I have been to see an engineering service company that sets up assembly stations for large aircraft panels, and builds and maintains its own equipment for them. They want an omnidirectional AGV with a lifting column. It drives under a panel, takes it by one support fitting, aligns it and carries it on. Four work as a group under one panel. They need 20 vehicles a year.

Each vehicle must:
- carry 200 kg, and withstand 200 N sideways at the raised head, from any direction, while parked for alignment;
- drive in beneath fittings whose undersides are 1,500 mm above the floor, and then set the panel up to 150 mm higher or lower;
- shift the head over 120 x 120 mm while parked. Their tracker measures the panel, and corrections of 0.1 mm must arrive there;
- follow a fitting that leans 10 degrees any way;
- leave in any direction without changing the panel's heading;
- stay within a 1,050 mm circle in plan, however it is turned, to pass between the cradle legs;
- weigh 300 kg at most, for their lift table;
- travel at 0.8 m/s empty and 0.15 m/s laden;
- run on 48 V, at 1 kW for an hour between charges.

The fittings are 100 mm across and hang 120 mm below the panel. They take a 36 mm spigot, locked by an 8 mm cross pin 26 mm above the underside.

The floor is level and indoors, with drilling chips about. People work alongside, so ISO 3691-4 applies, and ISO 13854 for finger gaps. If a vehicle goes dead under a panel, two fitters must be able to let the panel down and push the vehicle out. They work with hand tools, and want the battery out without dismantling the lifting gear.

We have what any builder of special machines has: turning, milling, welding, sheet metal and painting in house. Outside are suppliers of castings, forgings, gears, mouldings, printed parts, extrusions, grinding, hardening, electronics and standard motion components.

---

**Moving any way, then standing still**

The brief asks for two opposite things: a vehicle that leaves in any direction, and a base firm enough for 0.1 mm corrections. I settle the moving first.

Mecanum wheels would give every direction directly. They need four driven wheels that all bear on the floor, and their small rollers run in drilling chips. I choose two driven wheels and a table that turns against them: three motors, and plain 150 mm polyurethane tyres. The vehicle swings round underneath while the panel keeps its heading. A slip ring makes that turning endless.

Each wheel has a 400 W servo on a 20:1 hub reducer: 1.27 Nm x 20 x 0.9 = 23 Nm. Two springs and the drive's own weight press the tyre down with about 570 N, which at a friction of 0.6 passes 570 x 0.6 x 0.075 = 25.6 Nm. Each drive slides upright on two 20 mm posts, so driving and braking do not change that load. Four swivel castors carry the rest.

Standing on those wheels is not good enough. At full lift the spigot's tip is 1,738 mm up, so 200 N makes 348 Nm. An empty vehicle of about 250 kg weighs 2,450 N. The sprung wheels take 1,140 N of that, and the castors, turned inward, bear 220 mm from the middle: 1,310 x 0.22 = 288 Nm. A wider track would cure the tipping but not the swivelling castors and soft tyres under a 0.1 mm correction.

So four self-locking screw jacks stand beside the castors, at 334 and 184 mm from the centre lines. Each foot finds the floor after 25 mm, then all go 12 mm further and the vehicle is off its castors. The same sum now gives 2,450 x 0.184 = 451 Nm. The slides, right out, take some 60 Nm off it, which leaves about 390 against 350. The worst foot carries about 2,100 N: a quarter of the laden weight is 1,100, the side load adds 350 / (2 x 0.368) = 475, and the rest comes from the shifted masses and from a push toward one corner. The jacks are rated at 2,500 N.

**The stack on the table**

The turntable's motor hangs under the deck. Its 20:1 reducer and a 36-tooth pinion on a ring of 144 teeth make 80:1 and about 90 Nm. Gear and table sit on a sealed crossed-roller bearing, 115 x 240.

Could the wheels do the fine positioning? They cannot go sideways, and 0.1 mm at the tyre is 0.08 degrees of wheel. On a screw of 5 mm lead it is 7 degrees. So a cross slide goes on the table, with 75 mm of travel each way on both axes. Switches follow at 77 and rubber buffers at 79. A 200 W servo gives 2π x 0.64 x 0.9 / 0.005 = 720 N per axis. Each axis runs on two size 20 rails with four blocks. On each carriage the blocks stand only 92 mm apart along the rail, so under full load 200 N at the tip puts about 2.4 kN on the worst one. Pleated bellows and folded aprons keep the chips out.

**The column**

The fittings hang at 1,500 mm, so a single stage with 400 mm of stroke fits beneath them at 1,338 mm. A two-stage telescope would be lower, but would add another set of guide play at the head.

Panel and moving parts make about 2,080 N, or 2,080 x 0.005 / (2π x 0.9) = 1.8 Nm on a 25 x 5 ball screw. The drive is limited to 2.5 Nm there, 2,800 N. A 3:1 gearbox and a 2:1 toothed belt let the 400 W motor stand beside the barrel. At 30 mm/s it turns at 2,160 rpm. A trapezoidal screw would hold the load unaided, but its stick-slip spoils small corrections. A ball screw runs back under load with about 1.5 Nm, so a 5 Nm spring brake sits on the screw itself, below the belt. An encoder there is compared with the motor's, so a broken belt drops that brake.

The rod is a chromed C45 tube, 48 mm outside and 34 inside. A guide ring on the piston's skirt and a bronze bush in the top cap hold it. At full lift 200 N at the tip loads the bush with 1,630 N, or 1,630 / (48 x 20) = 1.7 MPa. A 16 mm guide rod stops the rod turning.

On the rod sit a three-axis force sensor and a 40 mm ball seat with 15 degrees of tilt, righted by a spring. The 36 mm spigot has a conical nose with a 14 mm tip, so it finds a fitting that is 11 mm off. A camera beside it looks for the fitting.

**Making 20 a year**

Nothing here pays for hard tooling. The chassis is laser-cut S235, welded; the seats in its 15 mm deck are milled afterwards, because welding pulls them. One shim per castor brings the four into a plane. Slide plates, saddles and column blocks are milled 6061. The slides' end plates are 12 mm steel. The barrel is sawn from extruded 6063 cylinder profile, with its screw ports and T-slots in the section. The shell is vacuum-formed ABS in two halves. Door, rear corner panels, gear guard and amplifier box are printed in PA12. Motors, reducers, screws, rails, jacks, castors and controls are bought.

**Cables, assembly and service**

Four cables of 10 mm leave the slip ring under the cross slide. One goes to the lower slide's motor. Three roll in a chain of 77 mm radius to the moving slide, and two of these go on in a second chain of 68 mm to the column. Loops beside the barrel follow the rod.

The slip ring is plugged while the chassis is still open. Drives, electronics, skirts and battery follow, then gear, table, slides, the column built up aside, the head, and last the shell and the door. Each shell half has two screws low in its side and draws out sideways with the lifting gear in place. The battery slides out at the rear, once the door, a panel with four screws and two tray screws are off and the plugs are pulled.

Behind that door are a key switch and a 24 V pack, plugged into its socket, for a dead vehicle. One way the switch opens the lift's brakes, and the load sinks slowly against the motor, across which its dead drive puts a resistor. The other way it draws the feet in and frees the wheels.

**Check against the brief**

- 200 kg: met by calculation, 2,080 N against 2,800. The side load adds friction in bush and ring, some 0.1 x (1,630 + 1,430) = 306 N, which makes 2,386. Each vehicle gets a proof load.
- 200 N at the raised head, parked: missed for want of margin. On the feet it is about 390 Nm against 350, too thin with people alongside. The feet must stand 240 mm out, not 184, for 2,450 x 0.24 - 60 = 528 Nm, and a tilt test must confirm it. How the jacks' motors turn inward, clear of the castors, and how the skirts make room has to be worked out. Lift and slides run only on the feet. On its wheels an empty vehicle is allowed 140 N. Raised, with the slides out, that would tip it: 243 Nm against 288 - 60 = 228. So the controller keeps an empty one on its feet until the rod is down and the slides are centred. Then it is 140 x 1.338 = 187 Nm against 288.
- Passing under 1,500 mm: met, 1,338. Height of the panel: met, 193 mm up and 207 down from there, standing on the feet.
- Head shift: met, 150 x 150 mm.
- Corrections of 0.1 mm: missed when the side load reverses, otherwise to be tested. This is the weakest point. Guide play leaves the raised head about 0.25 mm each way, and 200 N bends the rod by 200 x 636³ / (3 x 210,000 x 195,000) = 0.4 mm. The table's gears have 0.2 mm of backlash, which moves a head that stands 106 mm out by 0.15 mm. Under a steady load the play stays on one side; when the load reverses it does not. So the column needs a preloaded guide instead of ring and bush, and the table a brake against the deck, shut during corrections, which holds it past the play of gears and reducer. How the guide is preloaded, where the brake sits and what both weigh has to be worked out. The bending swings over too, by 2 x 0.4 = 0.8 mm, so the controller offsets the slides by what the force sensor reads, 0.002 mm per newton at full lift. That covers the rod alone. Guide blocks, plates and feet yield too, so the whole give at the head has to be measured and put in before release.
- Tilt: met, 15 degrees. Leaving in any direction: met empty, by turning underneath; laden to be tested, as under speed.
- Four as a group: not shown. Each has a radio, by which too much side load on one head is to stop all four. How they keep step under one panel, without pushing each other past 200 N, has to be worked out and then tried with four.
- Circle: met, 916 mm over the safety edges, which leaves 134 for skirts round the wider feet. The stage's furthest corner sweeps 835.
- Mass: about 250 kg by estimate, of the 300 allowed, but without the wider feet, the new guide and the table's brake; to be weighed with all three.
- Speed: met by calculation, 1.0 m/s empty. Laden it is limited to 0.2 m/s, and the wheels to 200 N of push. Rolling takes perhaps 90 N of that, so it starts gently and is no good on ramps; a laden start with the castors turned across is to be tested. If that push does not turn them, they need more trail. Reverse is 0.1 m/s, because only sonars and a safety edge look backward.
- Battery: met on nominal capacity, 48 x 30 = 1,440 Wh, or 1.4 hours at 1 kW.
- Fitting: met, 36 mm spigot with its pin hole 26 mm above the flange. The camera reaches 45 mm above the flange, beside the fitting and clear of the panel.
- Finger gaps: met between yoke and top cap, 25 mm even on the lower buffer. Slides, cable chains and the feet, which close a gap of 25 mm to the floor, are still to be assessed before release, as is ISO 3691-4 as a whole.
- Dead vehicle: to be tested. Besides hand tools it takes 24 V, so a pack of 1.5 Ah rides along behind the door. Feet and brakes need some 0.2 Ah of it, and twice a year it comes out to be charged. An unloaded rod will not sink by itself, and has to be wound down by hand before the feet are drawn in. If the belt is broken, opening the brakes would drop the panel. So a speed relay in the column's junction box, fed along with the screw's brake, watches the screw's encoder and shuts that brake once the load sinks faster than 40 mm/s. Letting go of the key resets it, so each further turn lets the panel down by up to 5 mm.
- Battery change with hand tools: met, with six screws and the plugs, and the lifting gear stays on.

Three of these changes are not in the model you see next: the wider feet, the preloaded column guide and the table's brake. We hold its release until they are in.

design.py (build123d, millimetres) builds the pieces and their assembly, and ends with product, the parts list, where each made piece names the folder of its shop programs. Its other words: bodies: what moves as one, the first standing still; joins: how the copies of a body hold; joints: a tree, each at 0 in the pose drawn; stops: copies that meet at the end of a range; couples: gears, screws, belts and cables; rolls: how it runs on the floor; springs: their two ends; cables: drawn only; order: each copy with the way it comes from, and how far; show: about six seconds of the product at work; along: threaded on before the wire is fixed; slings: cloth or cord fast to two bodies; carries: the load of its use; yearly: how many are made in a year; spec: the ratings, loads, sizes and flows of such a product; turn: leaves its place by turning; drives: what moves each axis; tools: tool points with their payload. Part 1 of 5:

FILE: design.py
"""Three-axis positioner for aircraft assembly on a turntable AGV. The vehicle's front is +x."""

import math
from functools import cache
from itertools import product as grid

from build123d import *


# ---------------------------------------------------------------- sizes
PITCH = {3: 0.5, 4: 0.7, 5: 0.8, 6: 1, 8: 1.25, 10: 1.5, 12: 1.75}
TAP_DRILL = {3: 2.5, 4: 3.3, 5: 4.2, 6: 5, 8: 6.8, 10: 8.5, 12: 10.2}
CLEARANCE = {3: 3.4, 4: 4.5, 5: 5.5, 6: 6.6, 8: 9, 10: 11}
COUNTERBORE = {4: 7.5, 5: 9.5, 6: 11, 8: 14.5, 10: 17.5}
CAP_HEAD = {3: 5.5, 4: 7, 5: 8.5, 6: 10, 8: 13, 10: 16}
HEX_KEY = {3: 2.5, 4: 3, 5: 4, 6: 5, 8: 6, 10: 8}
LEAD_IN = 0.5
DRILL_POINT = 140

# Shell and skirts: a rounded rectangle in plan, whose corners turn about (+-CORNER_X, +-CORNER_Y)
CORNER_X, CORNER_Y = 225, 120
SHELL_R, SHELL_LOW, SHELL_TOP, SHELL_WALL, SHELL_DRAFT = 188, 28, 291, 3, 1
CROWN_R, CROWN_SLOPE, CROWN_BLEND, SHELL_EDGE = 325, 21, 80, 8
SHELL_HOLE, SHELL_SEAM, POST_SLEEVE, SLEEVE_COLLAR = 460, 0.6, 9, 0.8
ARCH_TOP, ARCH_LOW, ARCH_START = 226, 52, 205
ARCH_ANGLE, ARCH_FOOT, ARCH_HEAD, ARCH_R = 68, 34, -18, 45
DOOR_HALF, DOOR_LOW, DOOR_SEAM, DOOR_GAP, DOOR_R = 162, 114, 393, 1, 11
SKIRT_R, SKIRT_T, SKIRT_LOW, SKIRT_TOP, SKIRT_END = 184, 2, 27, 232, 155
HATCH_HALF, HATCH_LOW, SERVICE_HALF, SERVICE_TOP = 100, 52, 116, 128  # the battery's way out and the panel that shuts its lower part
SERVICE_SCREWS, CLINCH_HOLE = list(grid((-108, 108), (64, 100))), 5.4
SERVICE_LEDGE, RESCUE_IN, RESCUE_SWITCH, RESCUE_SOCKET, RESCUE_DEPTH = 56, 37, 76, 38, 52  # the ledge behind the door, with key switch and socket
RESCUE_PACK_FROM, RESCUE_PACK_TO, RESCUE_PACK_H = -36, 22, 70  # the pack beside them ends below the door's grip
GRIP_L, GRIP_W, GRIP_Z, LUG_Y, LUG_W = 44, 12, 205, 75, 30
SLOT_LOW, SLOT_ANGLE = 196, 40
PANEL_FROM, PANEL_TO, PANEL_LOW, LENS_LOW, LENS_TOP = 17, 55, 104, 196, 222
SONAR_ANGLE, SONAR_Z, SONAR_D = 34, 80, 18
STOP_ANGLE, STOP_Z, STOP_D, STOP_DEPTH = 30, 150, 22.5, 34  # 22 mm buttons in the front corners, where the stage cannot cover them
MARKER_ANGLE, MARKER_Z, MARKER_L, MARKER_W, MARKER_DEPTH = 45, 126, 40, 16, 12
GRILLE_Z, GRILLE_L, GRILLE_W, GRILLE_PITCH, GRILLE_SLOTS = 140, 50, 4, 8, 6
CHARGE_HALF, CHARGE_LOW, CHARGE_TOP = 48, 62, 96
BUMPER_H, BUMPER_T, BUMPER_SIDE, BUMPER_LEAD = 23, 20, 12, (116, 40)  # it stands 13 proud of the door, for switching and overtravel
TAB_T, TAB_W, TAB_FOOT, TAB_H, TAB_HOLE = 3, 30, 26, 19, 13
SHELL_TAB_X, SHELL_TAB_T, SHELL_TAB_FOOT, SHELL_TAB_H, SHELL_TAB_HOLE, SHELL_SCREW_Z = 125, 5, 42, 34, 22.5, 55
MAGNETS = [(y, z) for y in (-108, 108) for z in (140, 210)]
SIGNAL_X, SIGNAL_Y, LAMP_HOLE = -372, 165, 12.2

# Chassis
PLATE, FLOOR_LOW, FLOOR_R = 8, 25, 176
FLOOR_TOP = FLOOR_LOW + PLATE
DECK_T, DECK_TOP = 15, 238
DECK_LOW = DECK_TOP - DECK_T
STRINGER_Y, STRINGER_END, NOSE_X, NOSE_TOP = 100, 385, 330, 126
BULKHEAD_X, DECK_X, DECK_Y, TONGUE_X, TONGUE_Y = 158, 175, 280, 235, 115
EYE_D, EYE_LUG, EYE_RISE = 16, 36, 22  # an eye at each end of a stringer, for a shackle of 0.5 t: to lift and to tow
# The castors stand as far out as they can swivel; turned inward they bear 220 from the middle. One of them carries 260 kg at the most.
CASTOR_X, CASTOR_Y, CASTOR_H, CASTOR_D, CASTOR_TRAIL, CASTOR_PITCH = 250, 238, 100, 75, 18, 60
CASTOR_PLATE, CASTOR_ROOM, SHIM_T = 80, 62, 1
SHELF_T = 12
SHELF_TOP = CASTOR_H + SHIM_T + SHELF_T
# It docks, aligns and lets go on four jacks. Each foot runs down until it meets the floor, then all go on 12 together: all four bear, and the wheels hang free.
JACK_X, JACK_Y, JACK_TURN, JACK_SIDE, JACK_PITCH, JACK_L, JACK_MOTOR_D, JACK_MOTOR_Z = 334, 184, 20, 48, 36, 120, 36, 76
JACK_STROKE, JACK_RAM, JACK_COLLAR, JACK_FOOT, JACK_FOOT_T, JACK_ROOM, JACK_LEAD_Y = 40, 20, 3, 36, 6, 3, 134
JACK_LOW, JACK_TOP = FLOOR_LOW + JACK_FOOT_T, SHELF_TOP - SHELF_T
RIB_LEG, RIB_GAP = 12, 1.5
MODULE_X, MODULE_ROWS, MODULE_PITCH = 258, (134, 178, 222), 140
SCANNER_X, SCANNER_PITCH = 358, 72
NOSE_UNIT_Y, NOSE_UNIT_L, NOSE_UNIT_H, NOSE_UNIT_PITCH = 66, 52, 30, 42  # jack controller and sounder, beside the scanner
POST_SPOTS = [(152, 228), (222, 102)]
POSTS = [(sx * x, sy * y) for sy in (-1, 1) for x, y in POST_SPOTS for sx in (-1, 1)]
BATTERY_X, BATTERY_L, BATTERY_W, BATTERY_H = -210, 270, 180, 160
BATTERY_PLUG_Y, BATTERY_PLUG_Z, BATTERY_PLUG_L, RUNNER_W, RUNNER_H = 60, 111, 24, 15, 20
TRAY_T, STRAP_T, STRAP_FOOT, STRAP_W = 4, 2, 26, 44
PAD_L, PAD_W, PAD_T, PAD_SQUEEZED = 40, 20, 3, 2
TRAY_SCREWS = [(-149, -80), (-149, 80)]
STRAP_SCREWS = list(grid((-151, 151), (-12, 12)))
PANEL_X, PANEL_T = 282, 6
PANEL_SCREWS = list(grid((-32, 32), (-86, 86)))
POWER_BOARD, POWER_BOARD_Y, BOARD_T, STANDOFF_H = (72, 100), -26, 1.6, 12
POWER_BOARD_HOLES = list(grid((-31, 31), (-45, 45)))
POWER_SOCKETS = {"supply": (-24, 28), "logic": (-24, 0), "brake": (-24, -28), "coil": (24, 28), "stop": (24, 0), "lamps": (24, -28), "signals": (0, -44)}
CONTACTOR_Y, CONTACTOR_PITCH = 54, 54
CHARGE_T, CHARGE_PITCH = 24, 112

# Wheel drives. Each slides upright on two posts, so neither driving nor braking changes the tyre's load:
# two springs of 8 N/mm and the drive's own weight give 570 N, which at a friction of 0.6 passes 25.6 Nm.
WHEEL_D, WHEEL_W, HUB_D, WHEEL_Y = 150, 50, 126, 232
AXLE_Z = WHEEL_D / 2
WHEEL_PLATE_Y, WHEEL_PLATE_T, WHEEL_TRAVEL, POST_X, POST_D = 200, 20, 10, 108, 20
LINEAR_W, LINEAR_L, LINEAR_H, LINEAR_AXIS, LINEAR_BORE, LINEAR_SUNK = 54, 96, 41, 21, 32, 3  # pillow block SC20LUU
LINEAR_HOLES = list(grid((-20, 20), (-35, 35)))
POST_Y, POST_L = WHEEL_PLATE_Y + WHEEL_PLATE_T + LINEAR_AXIS, DECK_LOW - FLOOR_TOP - 1
SLEEVE_D, DROOP_T = 28, 6
LINEAR_LOW = FLOOR_TOP + DROOP_T + WHEEL_TRAVEL
LINEAR_TOP = LINEAR_LOW + LINEAR_L
SPRING_D, SPRING_WIRE, SPRING_COILS, SPRING_FREE, SEAT_T, SEAT_H, CAP_T, CAP_PEG, CAP_PCD = 40, 4, 7, 118, 4, 14, 6, 34, 58
SPRING_FITTED = DECK_TOP - LINEAR_TOP - SEAT_T
SLEEVE_LOW, SLEEVE_TOP = LINEAR_TOP + SEAT_H + WHEEL_TRAVEL, DECK_TOP - CAP_PEG
HUB_RATIO, HUB_NOSE, HUB_FACE, HUB_BACK, HUB_PCD, OUTPUT_PCD, OUTPUT_PILOT, HUB_WEB = 20, 64, 49, 48, 76, 34, 20, 12

# Servo motors: 60 flange, pilot 50, four M5 on a 70 circle, shaft 14 x 30
SERVO, SERVO_L, SERVO_CAP, SERVO_PILOT, SERVO_PCD, SERVO_SHAFT = 60, 135, 48, 50, 70, 14

# Turntable
TURN = -6
SLEW_BORE, SLEW_RACE, SLEW_D, SLEW_H, SLEW_STEP, SLEW_IN_PCD, SLEW_OUT_PCD = 115, 178, 240, 28, 3, 139, 217
MODULE, GEAR_TEETH, PINION_TEETH, BACKLASH, PINION_W = 2, 144, 36, 0.1, 20
PINION_X = MODULE * (GEAR_TEETH + PINION_TEETH) / 2
TABLE_D, TABLE_T, TABLE_TOP, TABLE_BORE = 610, 10, 306, 200
SLEW_SUNK = 1
SLEW_Z = DECK_TOP - SLEW_SUNK
GEAR_SEAT = SLEW_Z + SLEW_STEP + SLEW_H
GEAR_H, GEAR_BORE, GEAR_RIM = TABLE_TOP - TABLE_T - GEAR_SEAT, 184, 2
GUARD_POST, GUARD_GAP, GUARD_PCD = 15, 3, 272
SLIP_D, SLIP_FLAT, SLIP_LOW, SLIP_FLANGE, SLIP_PCD, SLIP_HEAD, SLIP_OUT = 80, 34, 138, 6, 94, 20, 321
SLIP_FLOAT, DRIVE_PIN_X, DRIVE_PIN_D, DRIVE_BUSH_D, DRIVE_BUSH_L = 3, 26, 6, 14, 12

# Slides: u runs along a slide from its middle, v across it, heights count from the rails' seat
STROKE, SEAT_DEPTH, SEAT_PLAY, SCREW_H, BLOCK_H, SADDLE_H, SLIDE_PLATE, END_T = 75, 2, 0.05, 28, 30, 42, 15, 12
TABLE_H = BLOCK_H + SADDLE_H
SWITCH_TRIP, SLIDE_STOP = STROKE + 2, STROKE + 4  # the working stroke ends before the switches, and these before the buffers
X_SEAT, X_HALF, X_RAIL, X_TABLE, X_WIDE = 378, 263, 165, 102, 256
Y_SEAT, Y_HALF, Y_RAIL, Y_TABLE, Y_WIDE = 478, 248, 58, 87, 86
X_BASE_T, X_BASE_HALF, X_END_HALF, X_END_LOW, X_END_EAR, X_END_TOP = 20, 200, 260, 335, 385, 464
Y_END_HALF, Y_END_TOP = 88, 548
BEARER_Y, BEARER_W, BEARER_L, BEARER_BOLTS, BEARER_DOWEL = 138, 40, 480, (-200, -60, 60, 200), 130
BEARER_H = X_SEAT + SEAT_DEPTH - X_BASE_T - TABLE_TOP
RAIL_L, RAIL_W, RAIL_H, RAIL_PITCH = 460, 20, 17.5, 60  # size 20 profile rail
BLOCK_U, BLOCK_L, BLOCK_W, BLOCK_HOLES = 46, 78, 44, list(grid((-18, 18), (-16, 16)))
LEAD, SCREW_GAP, FIXED_AT, FLOATING_AT = 5, 26, 31, 435  # 16 x 5 ball screw, from its drive end
HOUSING_W, HOUSING_H, FIXED_L, FLOATING_L, HOUSING_BOLT, CAP_SCREW, BEARING_NIP = 56, 48, 22, 16, 21, 13.5, 0.4
NUT_U, BRACKET_L, BRACKET_W, BRACKET_DROP, NUT_PCD = 60, 30, 52, 21, 38
BRACKET_SCREWS = list(grid((-8, 8), (-18, 18)))
BUFFER_D, BUFFER_L, BUFFER_POST, BUFFER_INSET, BUFFER_Z = 20, 20, 60, 15, 43
SWITCH_L, SWITCH_W, SWITCH_H, SWITCH_EYE, SWITCH_SUNK = 32, 20, 6, 5, 3.2
LEAD_D, GROMMET_HOLE = 4, 7.5
APRON_T, APRON_SCREW, X_APRON_LOW, Y_APRON_LOW = 2, 12, 32, 6
PLEATS, PLEAT_DEPTH, X_BELLOWS_TOP, Y_BELLOWS_TOP = 13, 12, 82, 68
X_END_SCREWS, Y_END_SCREWS = (-185, -60, 60, 185), (-76, -42, 42, 76)
Y_BASE_SCREWS = list(grid((-205, -90, 90, 205), (-78, 78)))
Y_BASE_DOWELS = [(-128, -78), (128, 78)]

# Cable chains: three cables of 10 roll beside the X slide, and two beside the Y slide
LOOP_PITCH, LOOP_D, CLAMP_L, CLAMP_H, CARRIER_T, LINK_PITCH = 18, 10, 20, 20, 4, 20
LOOP_Y, LOOP_LOW, LOOP_R, LOOP_CENTRE, FIXED_CLAMP, MOVING_CLAMP = -291, 401, 77, 130, 80, 72
LOOP_HIGH = LOOP_LOW + 2 * LOOP_R
TRAY_FROM, TRAY_TO, CABLE_TRAY_SCREWS, CABLE_BRACKET_SCREWS = -256, 194, (-200, -70, 80, 180), (50, 76)
Y_LOOP_X, Y_LOOP_R, Y_LOOP_CENTRE, Y_CLAMP = 112, 68, 70, 10
X_TABLE_TOP = X_SEAT + TABLE_H + SLIDE_PLATE
Y_LOOP_LOW = X_TABLE_TOP + CARRIER_T + CLAMP_H / 2
Y_LOOP_HIGH = Y_LOOP_LOW + 2 * Y_LOOP_R
TROUGH_SCREWS, FOOT_SCREWS = [(96, -15), (96, 135)], [(64, Y_CLAMP - 12), (64, Y_CLAMP + 12)]

# Lift: heights above the floor, with the rod down
LIFT_STROKE, LIFT_OVER, FOOT_Z = 400, 3, Y_SEAT + TABLE_H + SLIDE_PLATE
CASE_H, LID_T, CASE_HALF, CASE_FROM, CASE_TO, MOTOR_X = 21, 12, 45, -110, 42, -71
LID_TOP = FOOT_Z + CASE_H + LID_T
CASE_SCREWS, CASE_DOWELS = list(grid((MOTOR_X, -33, 33), (-38, 38))), [(0, -39), (0, 39)]
BELT_PITCH, BELT_W, BELT_Z, SMALL_TEETH, LARGE_TEETH, PITCH_LINE = 5, 15, 569, 18, 36, 0.57  # HTD 5M
GEARBOX_L, GEARBOX_RATIO, GEARBOX_PILOT, GEARBOX_PCD, BELT_TAKE_UP = 58, 3, 40, 52, 4
SLED_T, SLED_BACK, SLED_SCREWS, TENSION_T, TENSION_SCREW = 12, 35, list(grid((-20, 20), (-38, 38))), 4, 12
GEARBOX_Z = LID_TOP + SLED_T
KEY_Z, SCREW_KEY_Z, KEY_L, KEYS = BELT_Z + 3, BELT_Z - 8, 20, {14: (5, 3), 12: (4, 2.5)}  # DIN 6885: side and depth in the shaft, by shaft
BRAKE_D, BRAKE_H, BRAKE_PCD, BRAKE_DISC, BRAKE_ROOM = 84, 22, 76, 64, 2  # 5 Nm, against 1.5 Nm with which the load turns the screw back
ENCODER_D, ENCODER_H, ENCODER_EAR = 46, 10, 3  # on the screw, under the brake
BRAKE_Z = FOOT_Z - SLIDE_PLATE - BRAKE_H
BARREL, BARREL_R, BARREL_BORE, PORT, SENSOR_SLOT = 64, 7, 55, 24.5, 16
T_MOUTH, T_WIDE, T_LIP, T_DEPTH, T_PLAY = 5, 8, 1.5, 5, 0.3
THRUST_H, THRUST_D, THRUST_W, THRUST_SUNK, BARREL_TOP, TOP_CAP_T = 25, 35, 22, 3, 1086, 31
BARREL_LOW = LID_TOP + THRUST_H
RING_T, PISTON_H, PISTON_LIP, LIFT_NUT_D, LIFT_NUT_L = 3, 32, 20, 40, 42  # 25 x 5 ball screw
PISTON_SKIRT, THRUST_BOSS, BAND_W, BAND_T = 23, 42, 9.7, 1.5
MAGNET_Z, MAGNET_W, MAGNET_BORE = 12, 5, 48
# At full lift, guide ring and rod bush span 104: their play leaves the head 0.25 each way, and the side load presses them with 1430 and 1630 N.
# The rod is ground to 47.92 and is 47.96 (f7) over its chrome, in a bush of 48 H7.
ROD_PLAY, RING_PLAY, CHROME, ROD_BUSH_D, ROD_BUSH_LAND, BOND_PLAY, WIPER_H = 0.04, 0.03, 0.02, 56, 20, 0.04, 5
SCREW_SPARE = 12  # of thread above the nut with the piston on its upper buffer
BARREL_DOWELS = [(28, 17), (-28, -17)]
PISTON_Z = BARREL_LOW + RING_T + LIFT_OVER
ROD_D, ROD_BORE, ROD_TOP, NOSE_D, NOSE_L, FINE = 48, 34, 1130, 36, 14, 1.5
ROD_FLATS, ROD_FLAT_L = 42, 8  # for a spanner; they stay above the wiper
ROD_LOW = PISTON_Z + PISTON_LIP
ROD_BUSH_LOW = PISTON_Z + PISTON_H + LIFT_STROKE + LIFT_OVER + RING_T
GUIDE_Y, GUIDE_D, GUIDE_L, GUIDE_HALF, GUIDE_H, GUIDE_END, GUIDE_SCREW = -52, 16, 512, 22, 50, -72, 16
JUNCTION_T, JUNCTION_H, JUNCTION_Z, JUNCTION_SCREW, COLUMN_STOP_Z = 26, 30, 1065, 18.5, 800
COLUMN_STOP_W, COLUMN_STOP_H, COLUMN_STOP_T, COLUMN_STOP_X, COLUMN_STOP_PITCH, COLUMN_STOP_BACK = 44, 54, 38, 8, 40, 7.5
CYLINDER_SWITCH_L, SWITCH_SET_Z = 28, -10
JUNCTION_X = (BARREL + JUNCTION_T) / 2
FINGER_GAP = 25  # ISO 13854: what is left between the top cap and all that comes down beside or above it
YOKE_T, YOKE_END, YOKE_DOWEL, YOKE_PCD, GLAND_X = 12, 128, (0, 15), 30, 102
YOKE_LOW = BARREL_TOP + TOP_CAP_T + FINGER_GAP + LIFT_OVER
YOKE_TOP = YOKE_LOW + YOKE_T
BOX_X, BOX_L, BOX_W, BOX_H, BOX_WALL = 92, 70, 62, 34, 2.5
BOX_SCREWS = list(grid((-30.5, 30.5), (-26.5, 26.5)))
AMP_BOARD, AMP_BOARD_HOLES, AMP_SPACER = (54, 42), [(-23, -17), (-23, 17), (23, -17), (23, 17)], 12

# Head
HEAD_D, HEAD_PCD, SENSOR_H, SOCKET_H, RETAINER_H, HEAD_PILOT = 64, 52, 41, 32, 15, 20
NECK_D, NECK_H, NECK_PILOT, SENSOR_PCD, TOMMY_Z = 42, YOKE_LOW - ROD_TOP, 16, 56, 8
SENSOR_Z = YOKE_TOP
BALL_Z = SENSOR_Z + SENSOR_H + SOCKET_H
BALL_D, BALL_PLAY, BALL_NECK, BALL_TILT, BALL_REACH, STUD_D, STUD_L = 40, 0.03, 24, 15, 41, 16, 18
ADAPTER_D, ADAPTER_FLANGE, SPIGOT_D, ADAPTER_H = 62, 7, 36, 67
PIN_KEY, PIN_KEY_DEPTH, PIN_PILOT, PIN_PILOT_DEPTH, KEY_WAY, ADAPTER_FLATS = 8, 9, 8.2, 12, 10, 55  # key and spanner for the ball pin's thread
CONE_L, CONE_TIP, LOCK_PIN_Z = 18, 14, 36  # the nose finds a fitting that is 11 off
CENTRING_D, CENTRING_WIRE, CENTRING_COILS, CENTRING_FREE, PEG_H = 50, 4, 2, 33, 3
CENTRING_FITTED, PEG_R = BALL_REACH + PEG_H - RETAINER_H, CENTRING_D / 2 - CENTRING_WIRE - 0.2
SOCKET_FLAT, ARM_SCREW_Z, ARM_SCREW_X, ARM_T = 29, -23, 7, 5
CAMERA_AT, CAMERA_PITCH, CAMERA_SOCKETS = (28, -125, 1286), 40, (-12, 6)

UP, DOWN, EAST, WEST, NORTH, SOUTH = (0, 0, 1), (0, 0, -1), (1, 0, 0), (-1, 0, 0), (0, 1, 0), (0, -1, 0)
SIDES = (-1, 1)
CORNERS = list(grid(SIDES, SIDES))
CUT = Mode.SUBTRACT


# ---------------------------------------------------------------- patterns and features
def polar(r, angle):
    return r * math.cos(math.radians(angle)), r * math.sin(math.radians(angle))


def circle_of(diameter, count, start=0, centre=(0, 0)):
    return [(centre[0] + x, centre[1] + y) for x, y in (polar(diameter / 2, start + 360 * k / count) for k in range(count))]


def level(points, z):
    return [(x, y, z) for x, y in points]


def shifted(points, dx, dy=0):
    return [(x + dx, y + dy) for x, y in points]


def quarter_turned(points):
    return [(-v, u) for u, v in points]


def at(points, way=DOWN):
    """A place at each point, with its -z along the way that a drill or a screw goes in."""
    return [Plane(origin=p, z_dir=-Vector(way)).location for p in points]


def box(x0, x1, y0, y1, z0, z1, mode=Mode.ADD):
    with Locations(((x0 + x1) / 2, (y0 + y1) / 2, (z0 + z1) / 2)):
        Box(abs(x1 - x0), abs(y1 - y0), abs(z1 - z0), mode=mode)


def drum(d, z0, z1, centre=(0, 0), mode=Mode.ADD):
    with Locations((*centre, (z0 + z1) / 2)):
        Cylinder(d / 2, abs(z1 - z0), mode=mode)


def outline(points, plane=Plane.XY):
    """A sketch through the points; a third number rounds that corner."""
    with BuildSketch(plane) as sketch:
        Polygon(*[p[:2] for p in points], align=None)
        for x, y, r in (p for p in points if len(p) == 3):
            fillet(sketch.vertices().sort_by_distance((x, y, 0))[0], r)
    return sketch.sketch


def rectangle(x0, x1, y0, y1, r=0, plane=Plane.XY):
    return outline([(x, y, r) if r else (x, y) for x, y in ((x0, y0), (x1, y0), (x1, y1), (x0, y1))], plane)


def both_sides(points):
    """The points, then the same mirrored across x = 0."""
    return [*points, *[(-p[0], *p[1:]) for p in reversed(points)]]


@cache
def turned(*profile):
    """A solid of revolution about z through the points (radius, z)."""
    with BuildPart() as part:
        revolve(outline(profile, Plane.XZ), Axis.Z)
    return part.part


def tube(outer, bore, z0, z1, lead=0):
    ro, ri = outer / 2, bore / 2
    rim = [(ro - lead, z0), (ro, z0 + lead), (ro, z1 - lead), (ro - lead, z1)] if lead else [(ro, z0), (ro, z1)]
    return turned((ri, z0), *rim, (ri, z1))


def sink(points, way, *profile):
    with Locations(*at(points, way)):
        add(turned((0, 0), *profile), mode=CUT)


def drill(points, d, depth, way=DOWN):
    sink(points, way, (d / 2, 0), (d / 2, -depth), (0, -depth))


def bore(points, d, depth, way=DOWN):
    """A seat with a lead-in."""
    sink(points, way, (d / 2 + LEAD_IN, 0), (d / 2, -LEAD_IN), (d / 2, -depth), (0, -depth))


def tap(points, size, depth, way=DOWN):
    """A blind thread; its core hole goes three pitches deeper and ends in the drill's point."""
    r, floor = TAP_DRILL[size] / 2, depth + 3 * PITCH[size]
    sink(points, way, (size / 2, 0), (size / 2, -depth), (r, -depth), (r, -floor), (0, -floor - r / math.tan(math.radians(DRILL_POINT / 2))))


def counterbore(points, size, sunk, depth, way=DOWN):
    head, shank = COUNTERBORE[size] / 2, CLEARANCE[size] / 2
    sink(points, way, (head, 0), (head, -sunk), (shank, -sunk), (shank, -depth), (0, -depth))


def countersink(points, size, depth, way=DOWN):
    head, shank = 1.12 * size, CLEARANCE[size] / 2
    sink(points, way, (head, 0), (shank, shank - head), (shank, -depth), (0, -depth))


def folded(path, t, plane=Plane.XY):
    """The section of a bent sheet: the path is one face, with (x, y, inner radius) at each bend, and the metal lies to its left."""
    points = [Vector(*p[:2]) for p in path]
    ways = [(b - a).normalized() for a, b in zip(points, points[1:])]
    near, far = [], []
    for k, p in enumerate(points):
        a, b = ways[max(k - 1, 0)], ways[min(k, len(ways) - 1)]
        q = p + Vector(-a.Y - b.Y, a.X + b.X) * (t / (1 + a.dot(b)))
        left = a.cross(b).Z > 0
        near.append((p.X, p.Y, *[r + t * left for r in path[k][2:]]))
        far.append((q.X, q.Y, *[r + t * (not left) for r in path[k][2:]]))
    return outline(near + far[::-1], plane)


def gear_outline(teeth, plane):
    """Involute teeth of 20 degrees, with one tooth on +x."""
    pitch = MODULE * teeth / 2
    base, tip, root = pitch * math.cos(math.radians(20)), pitch + MODULE, pitch - 1.25 * MODULE
    involute = lambda r: math.degrees(math.sqrt(r * r / base / base - 1) - math.acos(base / r))
    half = lambda r: math.degrees((math.pi * MODULE / 2 - BACKLASH) / 2 / pitch) + involute(pitch) - involute(r)
    flank = [(r, half(r)) for r in (root + 0.3 * MODULE, pitch, tip)]
    foot = flank[0][1] + math.degrees(0.26 * MODULE / root)
    edges = []
    for middle in (360 * k / teeth for k in range(teeth)):
        rise, fall = ([polar(r, middle + side * a) for r, a in flank] for side in SIDES)
        edges += [Edge.make_line(polar(root, middle - foot), rise[0]), Edge.make_three_point_arc(*rise), Edge.make_line(rise[2], fall[2]),
                  Edge.make_three_point_arc(*fall), Edge.make_line(fall[0], polar(root, middle + foot)),
                  Edge.make_line(polar(root, middle + foot), polar(root, middle + 360 / teeth - foot))]
    return plane * Face(Wire(edges))


def slots(points, length, width, z, depth):
    """Slots along x, cut down from z; the length is that between their ends' centres."""
    with BuildSketch(Plane.XY.offset(z)) as sketch:
        with Locations(*points):
            SlotCenterToCenter(length, width)
    extrude(sketch.sketch, depth, DOWN, mode=CUT)


SIDE_VIEW = Plane.XZ  # sketch (x, z), extrudes toward -y
END_VIEW = Plane.YZ  # sketch (y, z), extrudes toward +x


# ---------------------------------------------------------------- shell, door, skirts and lamps
def wall_radius(z):
    return SHELL_R + (SHELL_TOP - z) * math.tan(math.radians(SHELL_DRAFT))


def crown_height(r):
    return SHELL_TOP - (r - CROWN_R) * math.tan(math.radians(CROWN_SLOPE))


@cache
def hull(inset=0, low=SHELL_LOW):
    """The vehicle's outer form: upright walls under a shallow cone with a flat top."""
    r, slope = wall_radius(low) - inset, math.radians(CROWN_SLOPE)
    knee, top, rim = CROWN_R - inset * math.tan(slope / 2), SHELL_TOP - inset, 480

    def on_wall(p):
        return abs(math.hypot(max(abs(p.X) - CORNER_X, 0), max(abs(p.Y) - CORNER_Y, 0)) - wall_radius(p.Z) + inset) < 0.05

    with BuildPart() as part:
        with BuildSketch(Plane.XY.offset(low)):
            RectangleRounded(2 * (CORNER_X + r), 2 * (CORNER_Y + r), r)
        extrude(amount=SHELL_TOP - low + 5, taper=SHELL_DRAFT)
        crown = [(0, low - 1), (rim, low - 1), (rim, top - (rim - knee) * math.tan(slope)), (knee, top, CROWN_BLEND - inset), (0, top)]
        revolve(outline(crown, Plane.XZ), Axis.Z, mode=Mode.INTERSECT)
        fillet([e for e in part.edges() if e.bounding_box().min.Z > DOOR_LOW and all(map(on_wall, e.positions([0, 0.5, 1])))], SHELL_EDGE - inset)
    return part.part


@cache
def skin():
    with BuildPart() as part:
        add(hull())
        add(hull(SHELL_WALL, SHELL_LOW - 1), mode=CUT)
    return part.part


def arch_plane(sx, sy):
    """Square to the wall where an arch rises: x runs along the wall toward the vehicle's middle, y is up."""
    nx, ny = polar(1, ARCH_ANGLE)
    along = Vector(-sx * ny, sy * nx, 0)
    return Plane((sx * (CORNER_X + nx * SHELL_R), sy * (CORNER_Y + ny * SHELL_R), 0), along, along.cross(Vector(UP)))


ARCH = [(-80, 0), (ARCH_FOOT, 0), (ARCH_FOOT, ARCH_LOW), (ARCH_HEAD, ARCH_TOP, ARCH_R), (-80, ARCH_TOP)]


def on_crown(x, y):
    """A place on the sloping top, with z square to it."""
    r, (sine, cosine) = math.hypot(x, y), polar(1, 90 - CROWN_SLOPE)
    return Plane((x, y, crown_height(r)), z_dir=(sine * x / r, sine * y / r, cosine))


def on_side(x, side, z):
    """A place on the outside of a side wall, with z square to it."""
    out, up = polar(1, SHELL_DRAFT)
    return Plane((x, side * (CORNER_Y + wall_radius(z)), z), EAST, (0, side * out, up))


def shell_holes(side):
    """Place and size of a half's holes: for its lit button, and for its two screws"""
    return [(on_crown(SIGNAL_X, side * SIGNAL_Y), LAMP_HOLE), *[(on_side(sx * SHELL_TAB_X, side, SHELL_SCREW_Z), POST_SLEEVE + 0.5) for sx in SIDES]]


def shell_half(side):
    """Each half lies on four pads and is screwed from outside: it draws out sideways with the power off and the stage left on. The seam is"""
    with BuildPart() as part:
        add(skin())
        box(-450, 450, side * SHELL_SEAM / 2, -side * 350, 0, SHELL_TOP, CUT)
        for sx in SIDES:
            box(sx * ARCH_START, sx * 450, -350, 350, 0, ARCH_LOW, CUT)  # room for the bumper strip
            box(sx * 345, sx * 450, -350, 350, 0, ARCH_TOP, CUT)  # the skirt shows below the brow
            extrude(outline(ARCH, arch_plane(sx, side)), 40, both=True, mode=CUT)
        extrude(rectangle(-450, -DOOR_SEAM, -DOOR_HALF, DOOR_HALF, DOOR_R), SHELL_TOP, mode=CUT)
        drum(SHELL_HOLE, DECK_TOP, SHELL_TOP, mode=CUT)
        for plane, d in shell_holes(side):
            with Locations(plane):
                Cylinder(d / 2, 12, mode=CUT)
    return part.part


def make_right_shell():
    return shell_half(-1)


def make_left_shell():
    return shell_half(1)


def make_door():
    half, face = DOOR_HALF - DOOR_GAP, -CORNER_X - SKIRT_R
    with BuildPart() as part:
        add(skin())
        extrude(rectangle(-450, -DOOR_SEAM - DOOR_GAP, -half, half, DOOR_R - DOOR_GAP, Plane.XY.offset(DOOR_LOW)), SHELL_TOP, mode=Mode.INTERSECT)
        seats = [(face, y, z) for y, z in MAGNETS]
        with Locations(*at(seats, WEST)):
            Cylinder(8, 4.5, align=(Align.CENTER, Align.CENTER, Align.MAX))  # bosses for the magnets
        drill(seats, 10.4, 2, WEST)
        for side in SIDES:
            box(face - 4, face + 4, side * LUG_Y - LUG_W / 2, side * LUG_Y + LUG_W / 2, SERVICE_TOP, SERVICE_TOP + 6)  # lugs that rest on the service panel
        with BuildSketch(END_VIEW.offset(face)):
            with Locations((0, GRIP_Z)):
                SlotOverall(GRIP_L, GRIP_W)
        extrude(amount=-10, mode=CUT)
    return part.part


def skirt_path(r, end, t):
    """Round one end of the vehicle, from its right side to its left."""
    x, y = CORNER_X + r, CORNER_Y + r
    return [(end, -y), (x, -y, r - t), (x, y, r - t), (end, y)]


SKIRT_PATH = skirt_path(SKIRT_R, SKIRT_END, SKIRT_T)


def sector(r0, r1, a0, a1, z0, z1, mode=Mode.ADD, centre=(0, 0)):
    """Part of a ring about an upright axis, between two angles."""
    plane = Plane((*centre, 0), (*polar(1, a0), 0), (*polar(1, a0 - 90), 0))
    revolve(rectangle(r0, r1, z0, z1, plane=plane), Axis((*centre, 0), UP), a1 - a0, mode=mode)


def on_corner(side, angle, r, z):
    """A point on a corner of the front end, and the way inward."""
    x, y = polar(r, angle)
    return (CORNER_X + x, side * (CORNER_Y + y), z), (-x / r, -side * y / r, 0)


def skirt_blank():
    extrude(folded(SKIRT_PATH, SKIRT_T, Plane.XY.offset(SKIRT_LOW)), SKIRT_TOP - SKIRT_LOW, UP)
    drill([(CORNER_X + SKIRT_R, *BUMPER_LEAD)], 5, SKIRT_T, WEST)  # the bumper's lead


def make_front_skirt():
    with BuildPart() as part:
        skirt_blank()
        box(CORNER_X + 170, 450, -CORNER_Y, CORNER_Y, SLOT_LOW, SHELL_TOP, CUT)  # the scanner's slot
        for side in SIDES:
            sector(170, 190, *sorted((0, side * SLOT_ANGLE)), SLOT_LOW, SHELL_TOP, CUT, (CORNER_X, side * CORNER_Y))
            spot, way = on_corner(side, STOP_ANGLE, SKIRT_R + 1, STOP_Z)
            drill([spot], STOP_D, 6, way)
            spot, way = on_corner(side, MARKER_ANGLE, SKIRT_R + 1, MARKER_Z)
            drill([spot], LAMP_HOLE, 6, way)
        with BuildSketch(END_VIEW.offset(CORNER_X + SKIRT_R)):
            with Locations((0, GRILLE_Z)), GridLocations(0, GRILLE_PITCH, 1, GRILLE_SLOTS):
                SlotOverall(GRILLE_L, GRILLE_W)  # for air, and for the sounder
        extrude(amount=-SKIRT_T, mode=CUT)
    return part.part


def make_rear_skirt():
    with BuildPart() as part:
        skirt_blank()
        face = END_VIEW.offset(CORNER_X + SKIRT_R - 10)
        extrude(rectangle(-HATCH_HALF, HATCH_HALF, HATCH_LOW, SHELL_TOP, 3, face), 20, mode=CUT)  # behind the door
        drill([(CORNER_X + SKIRT_R, y, z) for y, z in SERVICE_SCREWS], CLINCH_HOLE, SKIRT_T, WEST)
        for side in SIDES:
            sector(170, 190, *sorted((side * PANEL_FROM, side * PANEL_TO)), PANEL_LOW, SHELL_TOP, CUT, (CORNER_X, side * CORNER_Y))
            spot, way = on_corner(side, SONAR_ANGLE, SKIRT_R + 1, SONAR_Z)
            drill([spot], SONAR_D + 0.4, 6, way)
    return part.part


CHARGE_Z = (CHARGE_LOW + CHARGE_TOP) / 2
CHARGE_SCREWS = [(side * CHARGE_PITCH / 2, CHARGE_Z) for side in SIDES]
SERVICE_PATH = [(HATCH_LOW - 1, 0), (SERVICE_TOP - SKIRT_T, 0, SKIRT_T), (SERVICE_TOP - SKIRT_T, -SERVICE_LEDGE)]
RESCUE_SPOTS = [(x, SERVICE_TOP, -RESCUE_IN) for x in (RESCUE_SWITCH, RESCUE_SOCKET)]


def make_service_panel():
    """Carries the charging contacts, and on its ledge the door and the rescue switch. Drawn lying: y is the height above the floor."""
    with BuildPart() as part:
        extrude(folded(SERVICE_PATH, SKIRT_T, END_VIEW), HATCH_HALF - 3, both=True)
        extrude(rectangle(-SERVICE_HALF, SERVICE_HALF, HATCH_LOW - 1, SERVICE_TOP - 4 * SKIRT_T, 3), SKIRT_T, UP)
        extrude(rectangle(-66, -30, -SERVICE_LEDGE - 5, -9, 3, SIDE_VIEW.offset(-SERVICE_TOP)), SKIRT_T, SOUTH, mode=CUT)  # the charging lead passes here
        for spot, d in zip(RESCUE_SPOTS, (STOP_D, LAMP_HOLE)):
            drill([spot], d, SKIRT_T, SOUTH)
        extrude(rectangle(-CHARGE_HALF, CHARGE_HALF, CHARGE_LOW, CHARGE_TOP, 5), SKIRT_T, UP, mode=CUT)
        drill(level(SERVICE_SCREWS + CHARGE_SCREWS, SKIRT_T), CLEARANCE[4], SKIRT_T)
    return part.part


TAB_PATH = [(-TAB_FOOT, 0), (0, 0, TAB_T), (0, TAB_H)]


def make_skirt_tab():
    with BuildPart() as part:
        extrude(folded(TAB_PATH, TAB_T, SIDE_VIEW), TAB_W / 2, both=True)
        drill([(-TAB_HOLE, 0, TAB_T)], CLEARANCE[5], TAB_T)
    return part.part


SHELL_TAB_Y = CORNER_Y + wall_radius(FLOOR_TOP) - SHELL_WALL
SHELL_TAB_PATH = [(-SHELL_TAB_FOOT, 0), (0, 0, SHELL_TAB_T), polar(SHELL_TAB_H, 90 + SHELL_DRAFT)]
SHELL_TAB_THREAD = polar(SHELL_SCREW_Z - FLOOR_TOP - SHELL_WALL * math.sin(math.radians(SHELL_DRAFT)), 90 + SHELL_DRAFT)


def make_shell_tab():
    """Its leg leans with the shell's wall"""
    (x, z), (out, up) = SHELL_TAB_THREAD, polar(1, SHELL_DRAFT)
    with BuildPart() as part:
        extrude(folded(SHELL_TAB_PATH, SHELL_TAB_T, SIDE_VIEW), TAB_W / 2, both=True)
        drill([(-SHELL_TAB_HOLE, 0, SHELL_TAB_T)], CLEARANCE[5], SHELL_TAB_T)
        drill([(x + out, 0, z + up)], 6, SHELL_TAB_T + 2, (-out, 0, -up))
    return part.part


def make_bumper():
    """It is deepest across the vehicle's end, and tapers round the corners."""
    def plan(x, r):
        return outline([(ARCH_START + 2, -CORNER_Y - r), (x, -CORNER_Y - r, r), (x, CORNER_Y + r, r), (ARCH_START + 2, CORNER_Y + r)], Plane.XY.offset(SKIRT_LOW))

    with BuildPart() as part:
        extrude(plan(CORNER_X + SKIRT_R + BUMPER_T, SKIRT_R + BUMPER_SIDE), BUMPER_H, UP)
        extrude(plan(CORNER_X + SKIRT_R, SKIRT_R), BUMPER_H, UP, mode=CUT)
        nose = [e for e in part.edges().filter_by(lambda e: e.bounding_box().size.Z < 0.01) if e.length > BUMPER_SIDE + 1]
        fillet(nose, 3)
    return part.part


PANEL_HALF, LAMP_Z = (PANEL_TO - PANEL_FROM) / 2, (LENS_LOW + LENS_TOP) / 2


def make_corner_panel():
    """Fills a rear corner of the skirt and carries the lamp; about the corner's axis."""
    inner = SKIRT_R - SKIRT_T
    with BuildPart() as part:
        sector(inner - 3, inner, -PANEL_HALF - 2.5, PANEL_HALF + 2.5, PANEL_LOW - 8, ARCH_TOP + 2)  # the flange behind the skirt
        sector(inner, SKIRT_R, -PANEL_HALF + 0.4, PANEL_HALF - 0.4, PANEL_LOW + 1.2, ARCH_TOP + 2)
        sector(inner - 11, inner - 3, -PANEL_HALF, PANEL_HALF, LENS_LOW - 3, LENS_TOP + 3)
        sector(inner - 1, SKIRT_R + 1, -PANEL_HALF + 1, PANEL_HALF - 1, LENS_LOW, LENS_TOP, CUT)
        sector(inner - 8, inner, -PANEL_HALF + 2, PANEL_HALF - 2, LENS_LOW + 3, LENS_TOP - 3, CUT)
        drill([(inner - 7, 0, LAMP_Z)], 9, 6, WEST)  # for the lamp's leads
    return part.part


def make_lamp_lens():
    with BuildPart() as part:
        sector(SKIRT_R - SKIRT_T - 1, SKIRT_R + 3, -PANEL_HALF + 1.1, PANEL_HALF - 1.1, LENS_LOW + 0.3, LENS_TOP - 0.3)
        fillet(part.edges().filter_by(GeomType.CIRCLE).sort_by(SortBy.RADIUS)[-2:], 2.5)
    return part.part


def make_lamp_strip():
    with BuildPart() as part:
        sector(SKIRT_R - SKIRT_T - 8, SKIRT_R - SKIRT_T - 5.5, -15, 15, LAMP_Z - 6, LAMP_Z + 6)
    return part.part


# ---------------------------------------------------------------- chassis: a weldment of laser-cut plates
TAB_PLACES = [*[Pos(CORNER_X + SKIRT_R - SKIRT_T, side * 72, FLOOR_TOP) for side in SIDES],
              *[Pos(SKIRT_END + TAB_W / 2, side * (CORNER_Y + SKIRT_R - SKIRT_T), FLOOR_TOP) * Rot(0, 0, side * 90) for side in SIDES]]
TAB_PLACES += [Rot(0, 0, 180) * place for place in TAB_PLACES]
TAB_SCREWS = [tuple((place * Pos(-TAB_HOLE, 0, 0)).position)[:2] for place in TAB_PLACES]
SHELL_TABS = [Pos(sx * SHELL_TAB_X, sy * SHELL_TAB_Y, FLOOR_TOP) * Rot(0, 0, sy * 90) for sy in SIDES for sx in SIDES]
SHELL_TAB_SCREWS = [tuple((place * Pos(-SHELL_TAB_HOLE, 0, 0)).position)[:2] for place in SHELL_TABS]
CASTOR_SCREWS = list(grid((-CASTOR_PITCH / 2, CASTOR_PITCH / 2), repeat=2))
MODULE_SCREWS = [(side * MODULE_PITCH / 2, 0) for side in SIDES]
SCANNER_SCREWS = [(0, side * SCANNER_PITCH / 2) for side in SIDES]
NOSE_UNIT_SCREWS = [(side * NOSE_UNIT_PITCH / 2, 0) for side in SIDES]
JACK_SCREWS = list(grid((-JACK_PITCH / 2, JACK_PITCH / 2), repeat=2))
JACKS = [Pos(sx * JACK_X, sy * JACK_Y, 0) * Rot(0, 0, 180 * (sx < 0) + sx * sy * JACK_TURN) for sx, sy in CORNERS]
SPRINGS = [(sx * POST_X, sy * POST_Y) for sy in SIDES for sx in SIDES]
CAP_SCREWS, SLIP_SCREWS = circle_of(CAP_PCD, 3, 90), circle_of(SLIP_PCD, 4, 45)
DECK_CAP_SCREWS = [(x + u, y - math.copysign(1, y) * v) for x, y in SPRINGS for u, v in CAP_SCREWS]


def make_floor():
    with BuildPart() as part:
        with BuildSketch():
            RectangleRounded(2 * (CORNER_X + FLOOR_R), 2 * (CORNER_Y + FLOOR_R), FLOOR_R)
            with Locations(*[(0, side * 240) for side in SIDES]):
                RectangleRounded(164, 200, 10, mode=CUT)  # wheels
            with GridLocations(2 * CASTOR_X, 2 * (CASTOR_Y + CASTOR_ROOM), 2, 2):
                SlotCenterToCenter(2 * CASTOR_ROOM, 2 * CASTOR_ROOM, rotation=90, mode=CUT)  # castors
            for place, (sx, sy) in zip(JACKS, CORNERS):
                with Locations(place * Pos(0, sx * sy * CASTOR_ROOM)):
                    RectangleRounded(2 * (JACK_L + JACK_ROOM), JACK_SIDE + 2 * (CASTOR_ROOM + JACK_ROOM), 6, mode=CUT)  # the jacks go in from below
            with Locations((PINION_X, 0)):
                Circle(52, mode=CUT)  # the turntable's drive goes in here
        extrude(amount=PLATE)
        countersink(level(SPRINGS, 0), 8, PLATE, UP)
        drill(level(TAB_SCREWS + SHELL_TAB_SCREWS + shifted(PANEL_SCREWS, PANEL_X), PLATE), 5, PLATE)
    return part.part


def make_stringer():
    """Drawn lying: y is its height above the floor plate."""
    high, nose = DECK_LOW - FLOOR_TOP, NOSE_TOP - FLOOR_TOP
    top = nose + EYE_RISE + EYE_LUG / 2
    lug = [(STRINGER_END, top, 16), (STRINGER_END - EYE_LUG, top, 16), (STRINGER_END - EYE_LUG, nose, 4)]
    with BuildPart() as part:
        extrude(outline(both_sides([(50, 172, 20), (50, 0), (STRINGER_END, 0), *lug, (NOSE_X - 8, nose), (TONGUE_X, high)])), PLATE, UP)
        drill([(side * (STRINGER_END - EYE_LUG / 2), nose + EYE_RISE, PLATE) for side in SIDES], EYE_D, PLATE)
        for side in SIDES:
            extrude(rectangle(side * 72, side * 138, 40, 160, 16), PLATE, UP, mode=CUT)  # cable ways
    return part.part


def make_bulkhead():
    wide = DECK_Y - 8 - STRINGER_Y - PLATE
    with BuildPart() as part:
        extrude(rectangle(0, wide, 0, DECK_LOW - FLOOR_TOP), PLATE, UP)
        extrude(rectangle(12, wide - 9, 104, 172, 8), PLATE, UP, mode=CUT)  # cable way
        drill([(JACK_LEAD_Y - STRINGER_Y - PLATE, JACK_MOTOR_Z - FLOOR_TOP, PLATE)], 22, PLATE)  # for the jack's lead and plug
    return part.part


def make_castor_shelf():
    """About the castor's swivel axis."""
    x0, y0 = BULKHEAD_X + PLATE - CASTOR_X, STRINGER_Y + PLATE - CASTOR_Y
    with BuildPart() as part:
        extrude(outline([(x0, y0), (120, y0), (120, -34, 20), (50, 44, 20), (x0, 44, 6)]), SHELF_T, UP)
        drill([(JACKS[-1] * Pos(x, y, SHELF_T)).position - Vector(CASTOR_X, CASTOR_Y) for x, y in JACK_SCREWS], 6, SHELF_T)
        drill(level(CASTOR_SCREWS, SHELF_T), 8, SHELF_T)
        drill([(MODULE_X - CASTOR_X + x, y - CASTOR_Y, SHELF_T) for x, _ in MODULE_SCREWS for y in MODULE_ROWS], 4, SHELF_T)
    return part.part


def make_castor_shim():
    """Its thickness is chosen on the welded chassis, so that the four castors lie in one plane."""
    with BuildPart() as part:
        with BuildSketch():
            RectangleRounded(CASTOR_PLATE, CASTOR_PLATE, 8)
        extrude(amount=SHIM_T)
        drill(level(CASTOR_SCREWS, SHIM_T), CLEARANCE[8], SHIM_T)
    return part.part


def make_scanner_shelf():
    with BuildPart() as part:
        extrude(rectangle(NOSE_X - SCANNER_X, STRINGER_END - SCANNER_X, -STRINGER_Y, STRINGER_Y), PLATE, UP)
        drill(level(SCANNER_SCREWS + [p for side in SIDES for p in shifted(NOSE_UNIT_SCREWS, 0, side * NOSE_UNIT_Y)], PLATE), 4, PLATE)
    return part.part


def make_nose_rib():
    """Bridges the stringers close under the shell's slope, and takes a hand's weight on it."""
    half = STRINGER_Y + PLATE
    top = lambda y: crown_height(math.hypot(NOSE_X + PLATE, y)) - SHELL_WALL - RIB_GAP - NOSE_TOP - 0.5
    with BuildPart() as part:
        with BuildSketch():
            with BuildLine():
                Polyline((-half, top(half)), (-half, 0), (half, 0), (half, top(half)))
                ThreePointArc((half, top(half)), (0, top(0)), (-half, top(half)))
            make_face()
        extrude(amount=PLATE)
        extrude(rectangle(RIB_LEG - half, half - RIB_LEG, -20, DECK_LOW + 8 - NOSE_TOP, 8), PLATE, UP, mode=CUT)  # the battery passes here
    return part.part


GUARD_POSTS = [polar(GUARD_PCD / 2, angle) for angle in (60, 180, -40)]


def make_deck():
    half = [(TONGUE_X, -TONGUE_Y, 10), (TONGUE_X, TONGUE_Y, 10), (DECK_X, TONGUE_Y, 10), (DECK_X, DECK_Y, 10)]
    half = [(DECK_X, -DECK_Y, 10), (DECK_X, -TONGUE_Y, 10), *half]
    with BuildPart() as part:
        extrude(outline(both_sides(half)), DECK_T, UP)
        drill([(0, 0, DECK_T)], SLEW_RACE + 0.1, SLEW_SUNK)  # the slewing bearing's seat, cut after welding
        bore([(0, 0, DECK_T - SLEW_SUNK)], SLIP_D + 0.4, DECK_T)
        drill(level(SLIP_SCREWS, DECK_T), 5, DECK_T)
        drill(level(SPRINGS, DECK_T), SPRING_D + 5, DECK_T)
        bore([(PINION_X, 0, DECK_T)], HUB_NOSE, DECK_T)
        drill(level(circle_of(SLEW_IN_PCD, 12, 15), DECK_T), 8, DECK_T)
        drill(level(circle_of(HUB_PCD, 4, 0, (PINION_X, 0)) + POSTS + GUARD_POSTS + DECK_CAP_SCREWS, DECK_T), 6, DECK_T)
    return part.part


TRAY_HALF, TRAY_L = BATTERY_W / 2 + PAD_SQUEEZED + TRAY_T, BATTERY_L + 2 * STRAP_FOOT
TRAY_PATH = [(-TRAY_HALF, 36), (-TRAY_HALF, 0, TRAY_T), (TRAY_HALF, 0, TRAY_T), (TRAY_HALF, 36)]
STRAP_PATH = both_sides([(-TRAY_L / 2, 0), (-BATTERY_L / 2 - PAD_SQUEEZED, 0, STRAP_T), (-BATTERY_L / 2 - PAD_SQUEEZED, BATTERY_H + PAD_SQUEEZED, STRAP_T)])

def make_battery_runner():
    """The tray slides on two of these, over the sill of the hatch."""
    with BuildPart() as part:
        box(-TRAY_L / 2, TRAY_L / 2, -RUNNER_W / 2, RUNNER_W / 2, 0, RUNNER_H)
        tap([(TRAY_SCREWS[0][0], 0, RUNNER_H)], 6, 10)
    return part.part


def make_battery_tray():
    with BuildPart() as part:
        extrude(folded(TRAY_PATH, TRAY_T, END_VIEW), TRAY_L / 2, both=True)
        drill(level(TRAY_SCREWS, TRAY_T), CLEARANCE[6], TRAY_T)
        drill(level(STRAP_SCREWS, TRAY_T), 4, TRAY_T)
    return part.part


def make_battery_strap():
    with BuildPart() as part:
        extrude(folded(STRAP_PATH, STRAP_T, SIDE_VIEW), STRAP_W / 2, both=True)
        drill(level(STRAP_SCREWS, STRAP_T), CLEARANCE[4], STRAP_T)
    return part.part


CONTACTOR_SCREWS = [(side * CONTACTOR_PITCH / 2, CONTACTOR_Y) for side in SIDES]


def make_electronics_panel():
    with BuildPart() as part:
        extrude(rectangle(-43, 43, -94, 94, 4), PANEL_T, UP)
        drill(level(PANEL_SCREWS, PANEL_T), CLEARANCE[5], PANEL_T)
        drill(level(CONTACTOR_SCREWS, PANEL_T), 4, PANEL_T)
        drill(level(shifted(POWER_BOARD_HOLES, 0, POWER_BOARD_Y), PANEL_T), 4.2, PANEL_T)  # clinch standoffs
    return part.part


def bare_board(size, holes):
    with BuildPart() as part:
        with BuildSketch():
            Rectangle(*size)
        extrude(amount=BOARD_T)
        drill(level(holes, BOARD_T), 3.2, BOARD_T)
    return part.part


def make_power_board():
    return bare_board(POWER_BOARD, POWER_BOARD_HOLES)


def make_amplifier_board():
    return bare_board(AMP_BOARD, AMP_BOARD_HOLES)


# ---------------------------------------------------------------- wheel drives and turntable drive
LINEAR_SCREWS = [p for side in SIDES for p in shifted(LINEAR_HOLES, side * POST_X, LINEAR_LOW + LINEAR_L / 2 - AXLE_Z)]


def make_wheel_plate():
    """Drawn lying, about the wheel's axis: y is up."""
    half, low, top = POST_X + LINEAR_W / 2 + 4, LINEAR_LOW - AXLE_Z, LINEAR_TOP - AXLE_Z
    with BuildPart() as part:
        extrude(outline(both_sides([(26, -48, 30), (72, low, 20), (half, low, 4), (half, top, 4)])), WHEEL_PLATE_T, UP)
        bore([(0, 0, WHEEL_PLATE_T)], HUB_NOSE, WHEEL_PLATE_T)
        drill(level(circle_of(HUB_PCD, 4), WHEEL_PLATE_T), 6, WHEEL_PLATE_T)
        drill(level(LINEAR_SCREWS, WHEEL_PLATE_T), CLEARANCE[6], WHEEL_PLATE_T)
    return part.part


def make_wheel_post():
    r = POST_D / 2
    with BuildPart() as part:
        add(turned((0, 0), (r - 0.5, 0), (r, 0.5), (r, POST_L - 1), (r - 1, POST_L), (0, POST_L)))
        tap([(0, 0, 0)], 8, 16, UP)
    return part.part


SPRING_PEG = SPRING_D / 2 - SPRING_WIRE - 0.5


def make_spring():
    return tube(SPRING_D, SPRING_D - 2 * SPRING_WIRE, 0, SPRING_FITTED)


def make_spring_seat():
    """Its spigot is pressed into the end of the linear bearing's housing."""
    ri, r = POST_D / 2 + 0.5, LINEAR_BORE / 2 + 0.03
    return turned((ri, 0.5 - LINEAR_SUNK), (r - 0.5, 0.5 - LINEAR_SUNK), (r, 1 - LINEAR_SUNK), (r, 0), (20.5, 0), (20.5, SEAT_T), (SPRING_PEG, SEAT_T),
                  (SPRING_PEG, SEAT_H - 1), (SPRING_PEG - 1, SEAT_H), (ri, SEAT_H))


def make_spring_cap():
    """Holds the post's upper end. It is screwed tight last, where the bearings have set the posts parallel."""
    ri = POST_D / 2 + 0.03
    with BuildPart() as part:
        add(turned((ri, CAP_T), (35.5, CAP_T), (36, CAP_T - 0.5), (36, 0), (SPRING_PEG, 0), (SPRING_PEG, 1 - CAP_PEG), (SPRING_PEG - 1, -CAP_PEG), (ri + 0.5, -CAP_PEG), (ri, 0.5 - CAP_PEG)))
        drill(level(CAP_SCREWS, CAP_T), CLEARANCE[6], CAP_T)
    return part.part


HUB_INSET = WHEEL_PLATE_Y + HUB_FACE - WHEEL_Y


def make_wheel_hub():
    """z = 0 bears on the reducer's output flange."""
    z0, z1, r, pilot = -HUB_INSET, WHEEL_W - HUB_INSET, HUB_D / 2, OUTPUT_PILOT / 2
    with BuildPart() as part:
        add(turned((pilot + 0.5, 0), (50, 0), (50, z0), (r - 1, z0), (r, z0 + 1), (r, z1 - 1), (r - 1, z1), (50, z1), (50, HUB_WEB), (pilot, HUB_WEB), (pilot, 0.5)))
        drill(level(circle_of(OUTPUT_PCD, 6), HUB_WEB), CLEARANCE[6], HUB_WEB)
    return part.part


def make_ring_gear():
    """z = 0 bears on the slewing bearing; a rim below centres it, and a spigot above centres the table."""
    with BuildPart() as part:
        extrude(gear_outline(GEAR_TEETH, Plane.XY.offset(-GEAR_RIM)), GEAR_H + GEAR_RIM, UP)
        r = TABLE_BORE / 2 - 0.08
        add(turned((0, GEAR_H), (r, GEAR_H), (r, GEAR_H + 3.5), (r - 0.5, GEAR_H + 4), (0, GEAR_H + 4)))
        bore([(0, 0, -GEAR_RIM)], SLEW_D, GEAR_RIM, UP)
        drum(GEAR_BORE, 0, GEAR_H + 4, mode=CUT)
        drill(level(circle_of(SLEW_OUT_PCD, 12, 15), GEAR_H), CLEARANCE[8], GEAR_H)
    return part.part


def make_pinion():
    with BuildPart() as part:
        extrude(gear_outline(PINION_TEETH, Plane.XY), PINION_W, UP)
        bore([(0, 0, 0)], OUTPUT_PILOT, PINION_W, UP)
        counterbore(level(circle_of(OUTPUT_PCD, 6), PINION_W), 6, 7, PINION_W)
    return part.part


def make_gear_guard():
    """A pan round both gears that reaches up to the table; it keeps fingers out and grease in."""
    high = TABLE_TOP - TABLE_T - GUARD_GAP - DECK_TOP - GUARD_POST
    wheels = [((0, 0), MODULE * (GEAR_TEETH + 2)), ((PINION_X, 0), MODULE * (PINION_TEETH + 2))]
    with BuildPart() as part:
        for centre, tip in wheels:
            drum(tip + 2 * (GUARD_GAP + SHELL_WALL), 0, high, centre)
        for centre, tip in wheels:
            drum(tip + 2 * GUARD_GAP, SHELL_WALL, high, centre, CUT)
        for (centre, _), passing in zip(wheels, (SLEW_D, HUB_NOSE)):
            drum(passing + 4, 0, SHELL_WALL, centre, CUT)
        drill(level(GUARD_POSTS, SHELL_WALL), POST_SLEEVE + 0.5, SHELL_WALL)
    return part.part


# ---------------------------------------------------------------- table and cross slide
BEARER_SCREWS = [(x, side * BEARER_Y) for side in SIDES for x in BEARER_BOLTS]
BEARER_DOWELS = [(BEARER_DOWEL, BEARER_Y), (-BEARER_DOWEL, -BEARER_Y)]
DRIVE_PINS = [(side * DRIVE_PIN_X, 0) for side in SIDES]
RAIL_HOLES = [((k - 3.5) * RAIL_PITCH, 0) for k in range(8)]
SWITCH_HOLES = [(10, 0), (20, 0)]
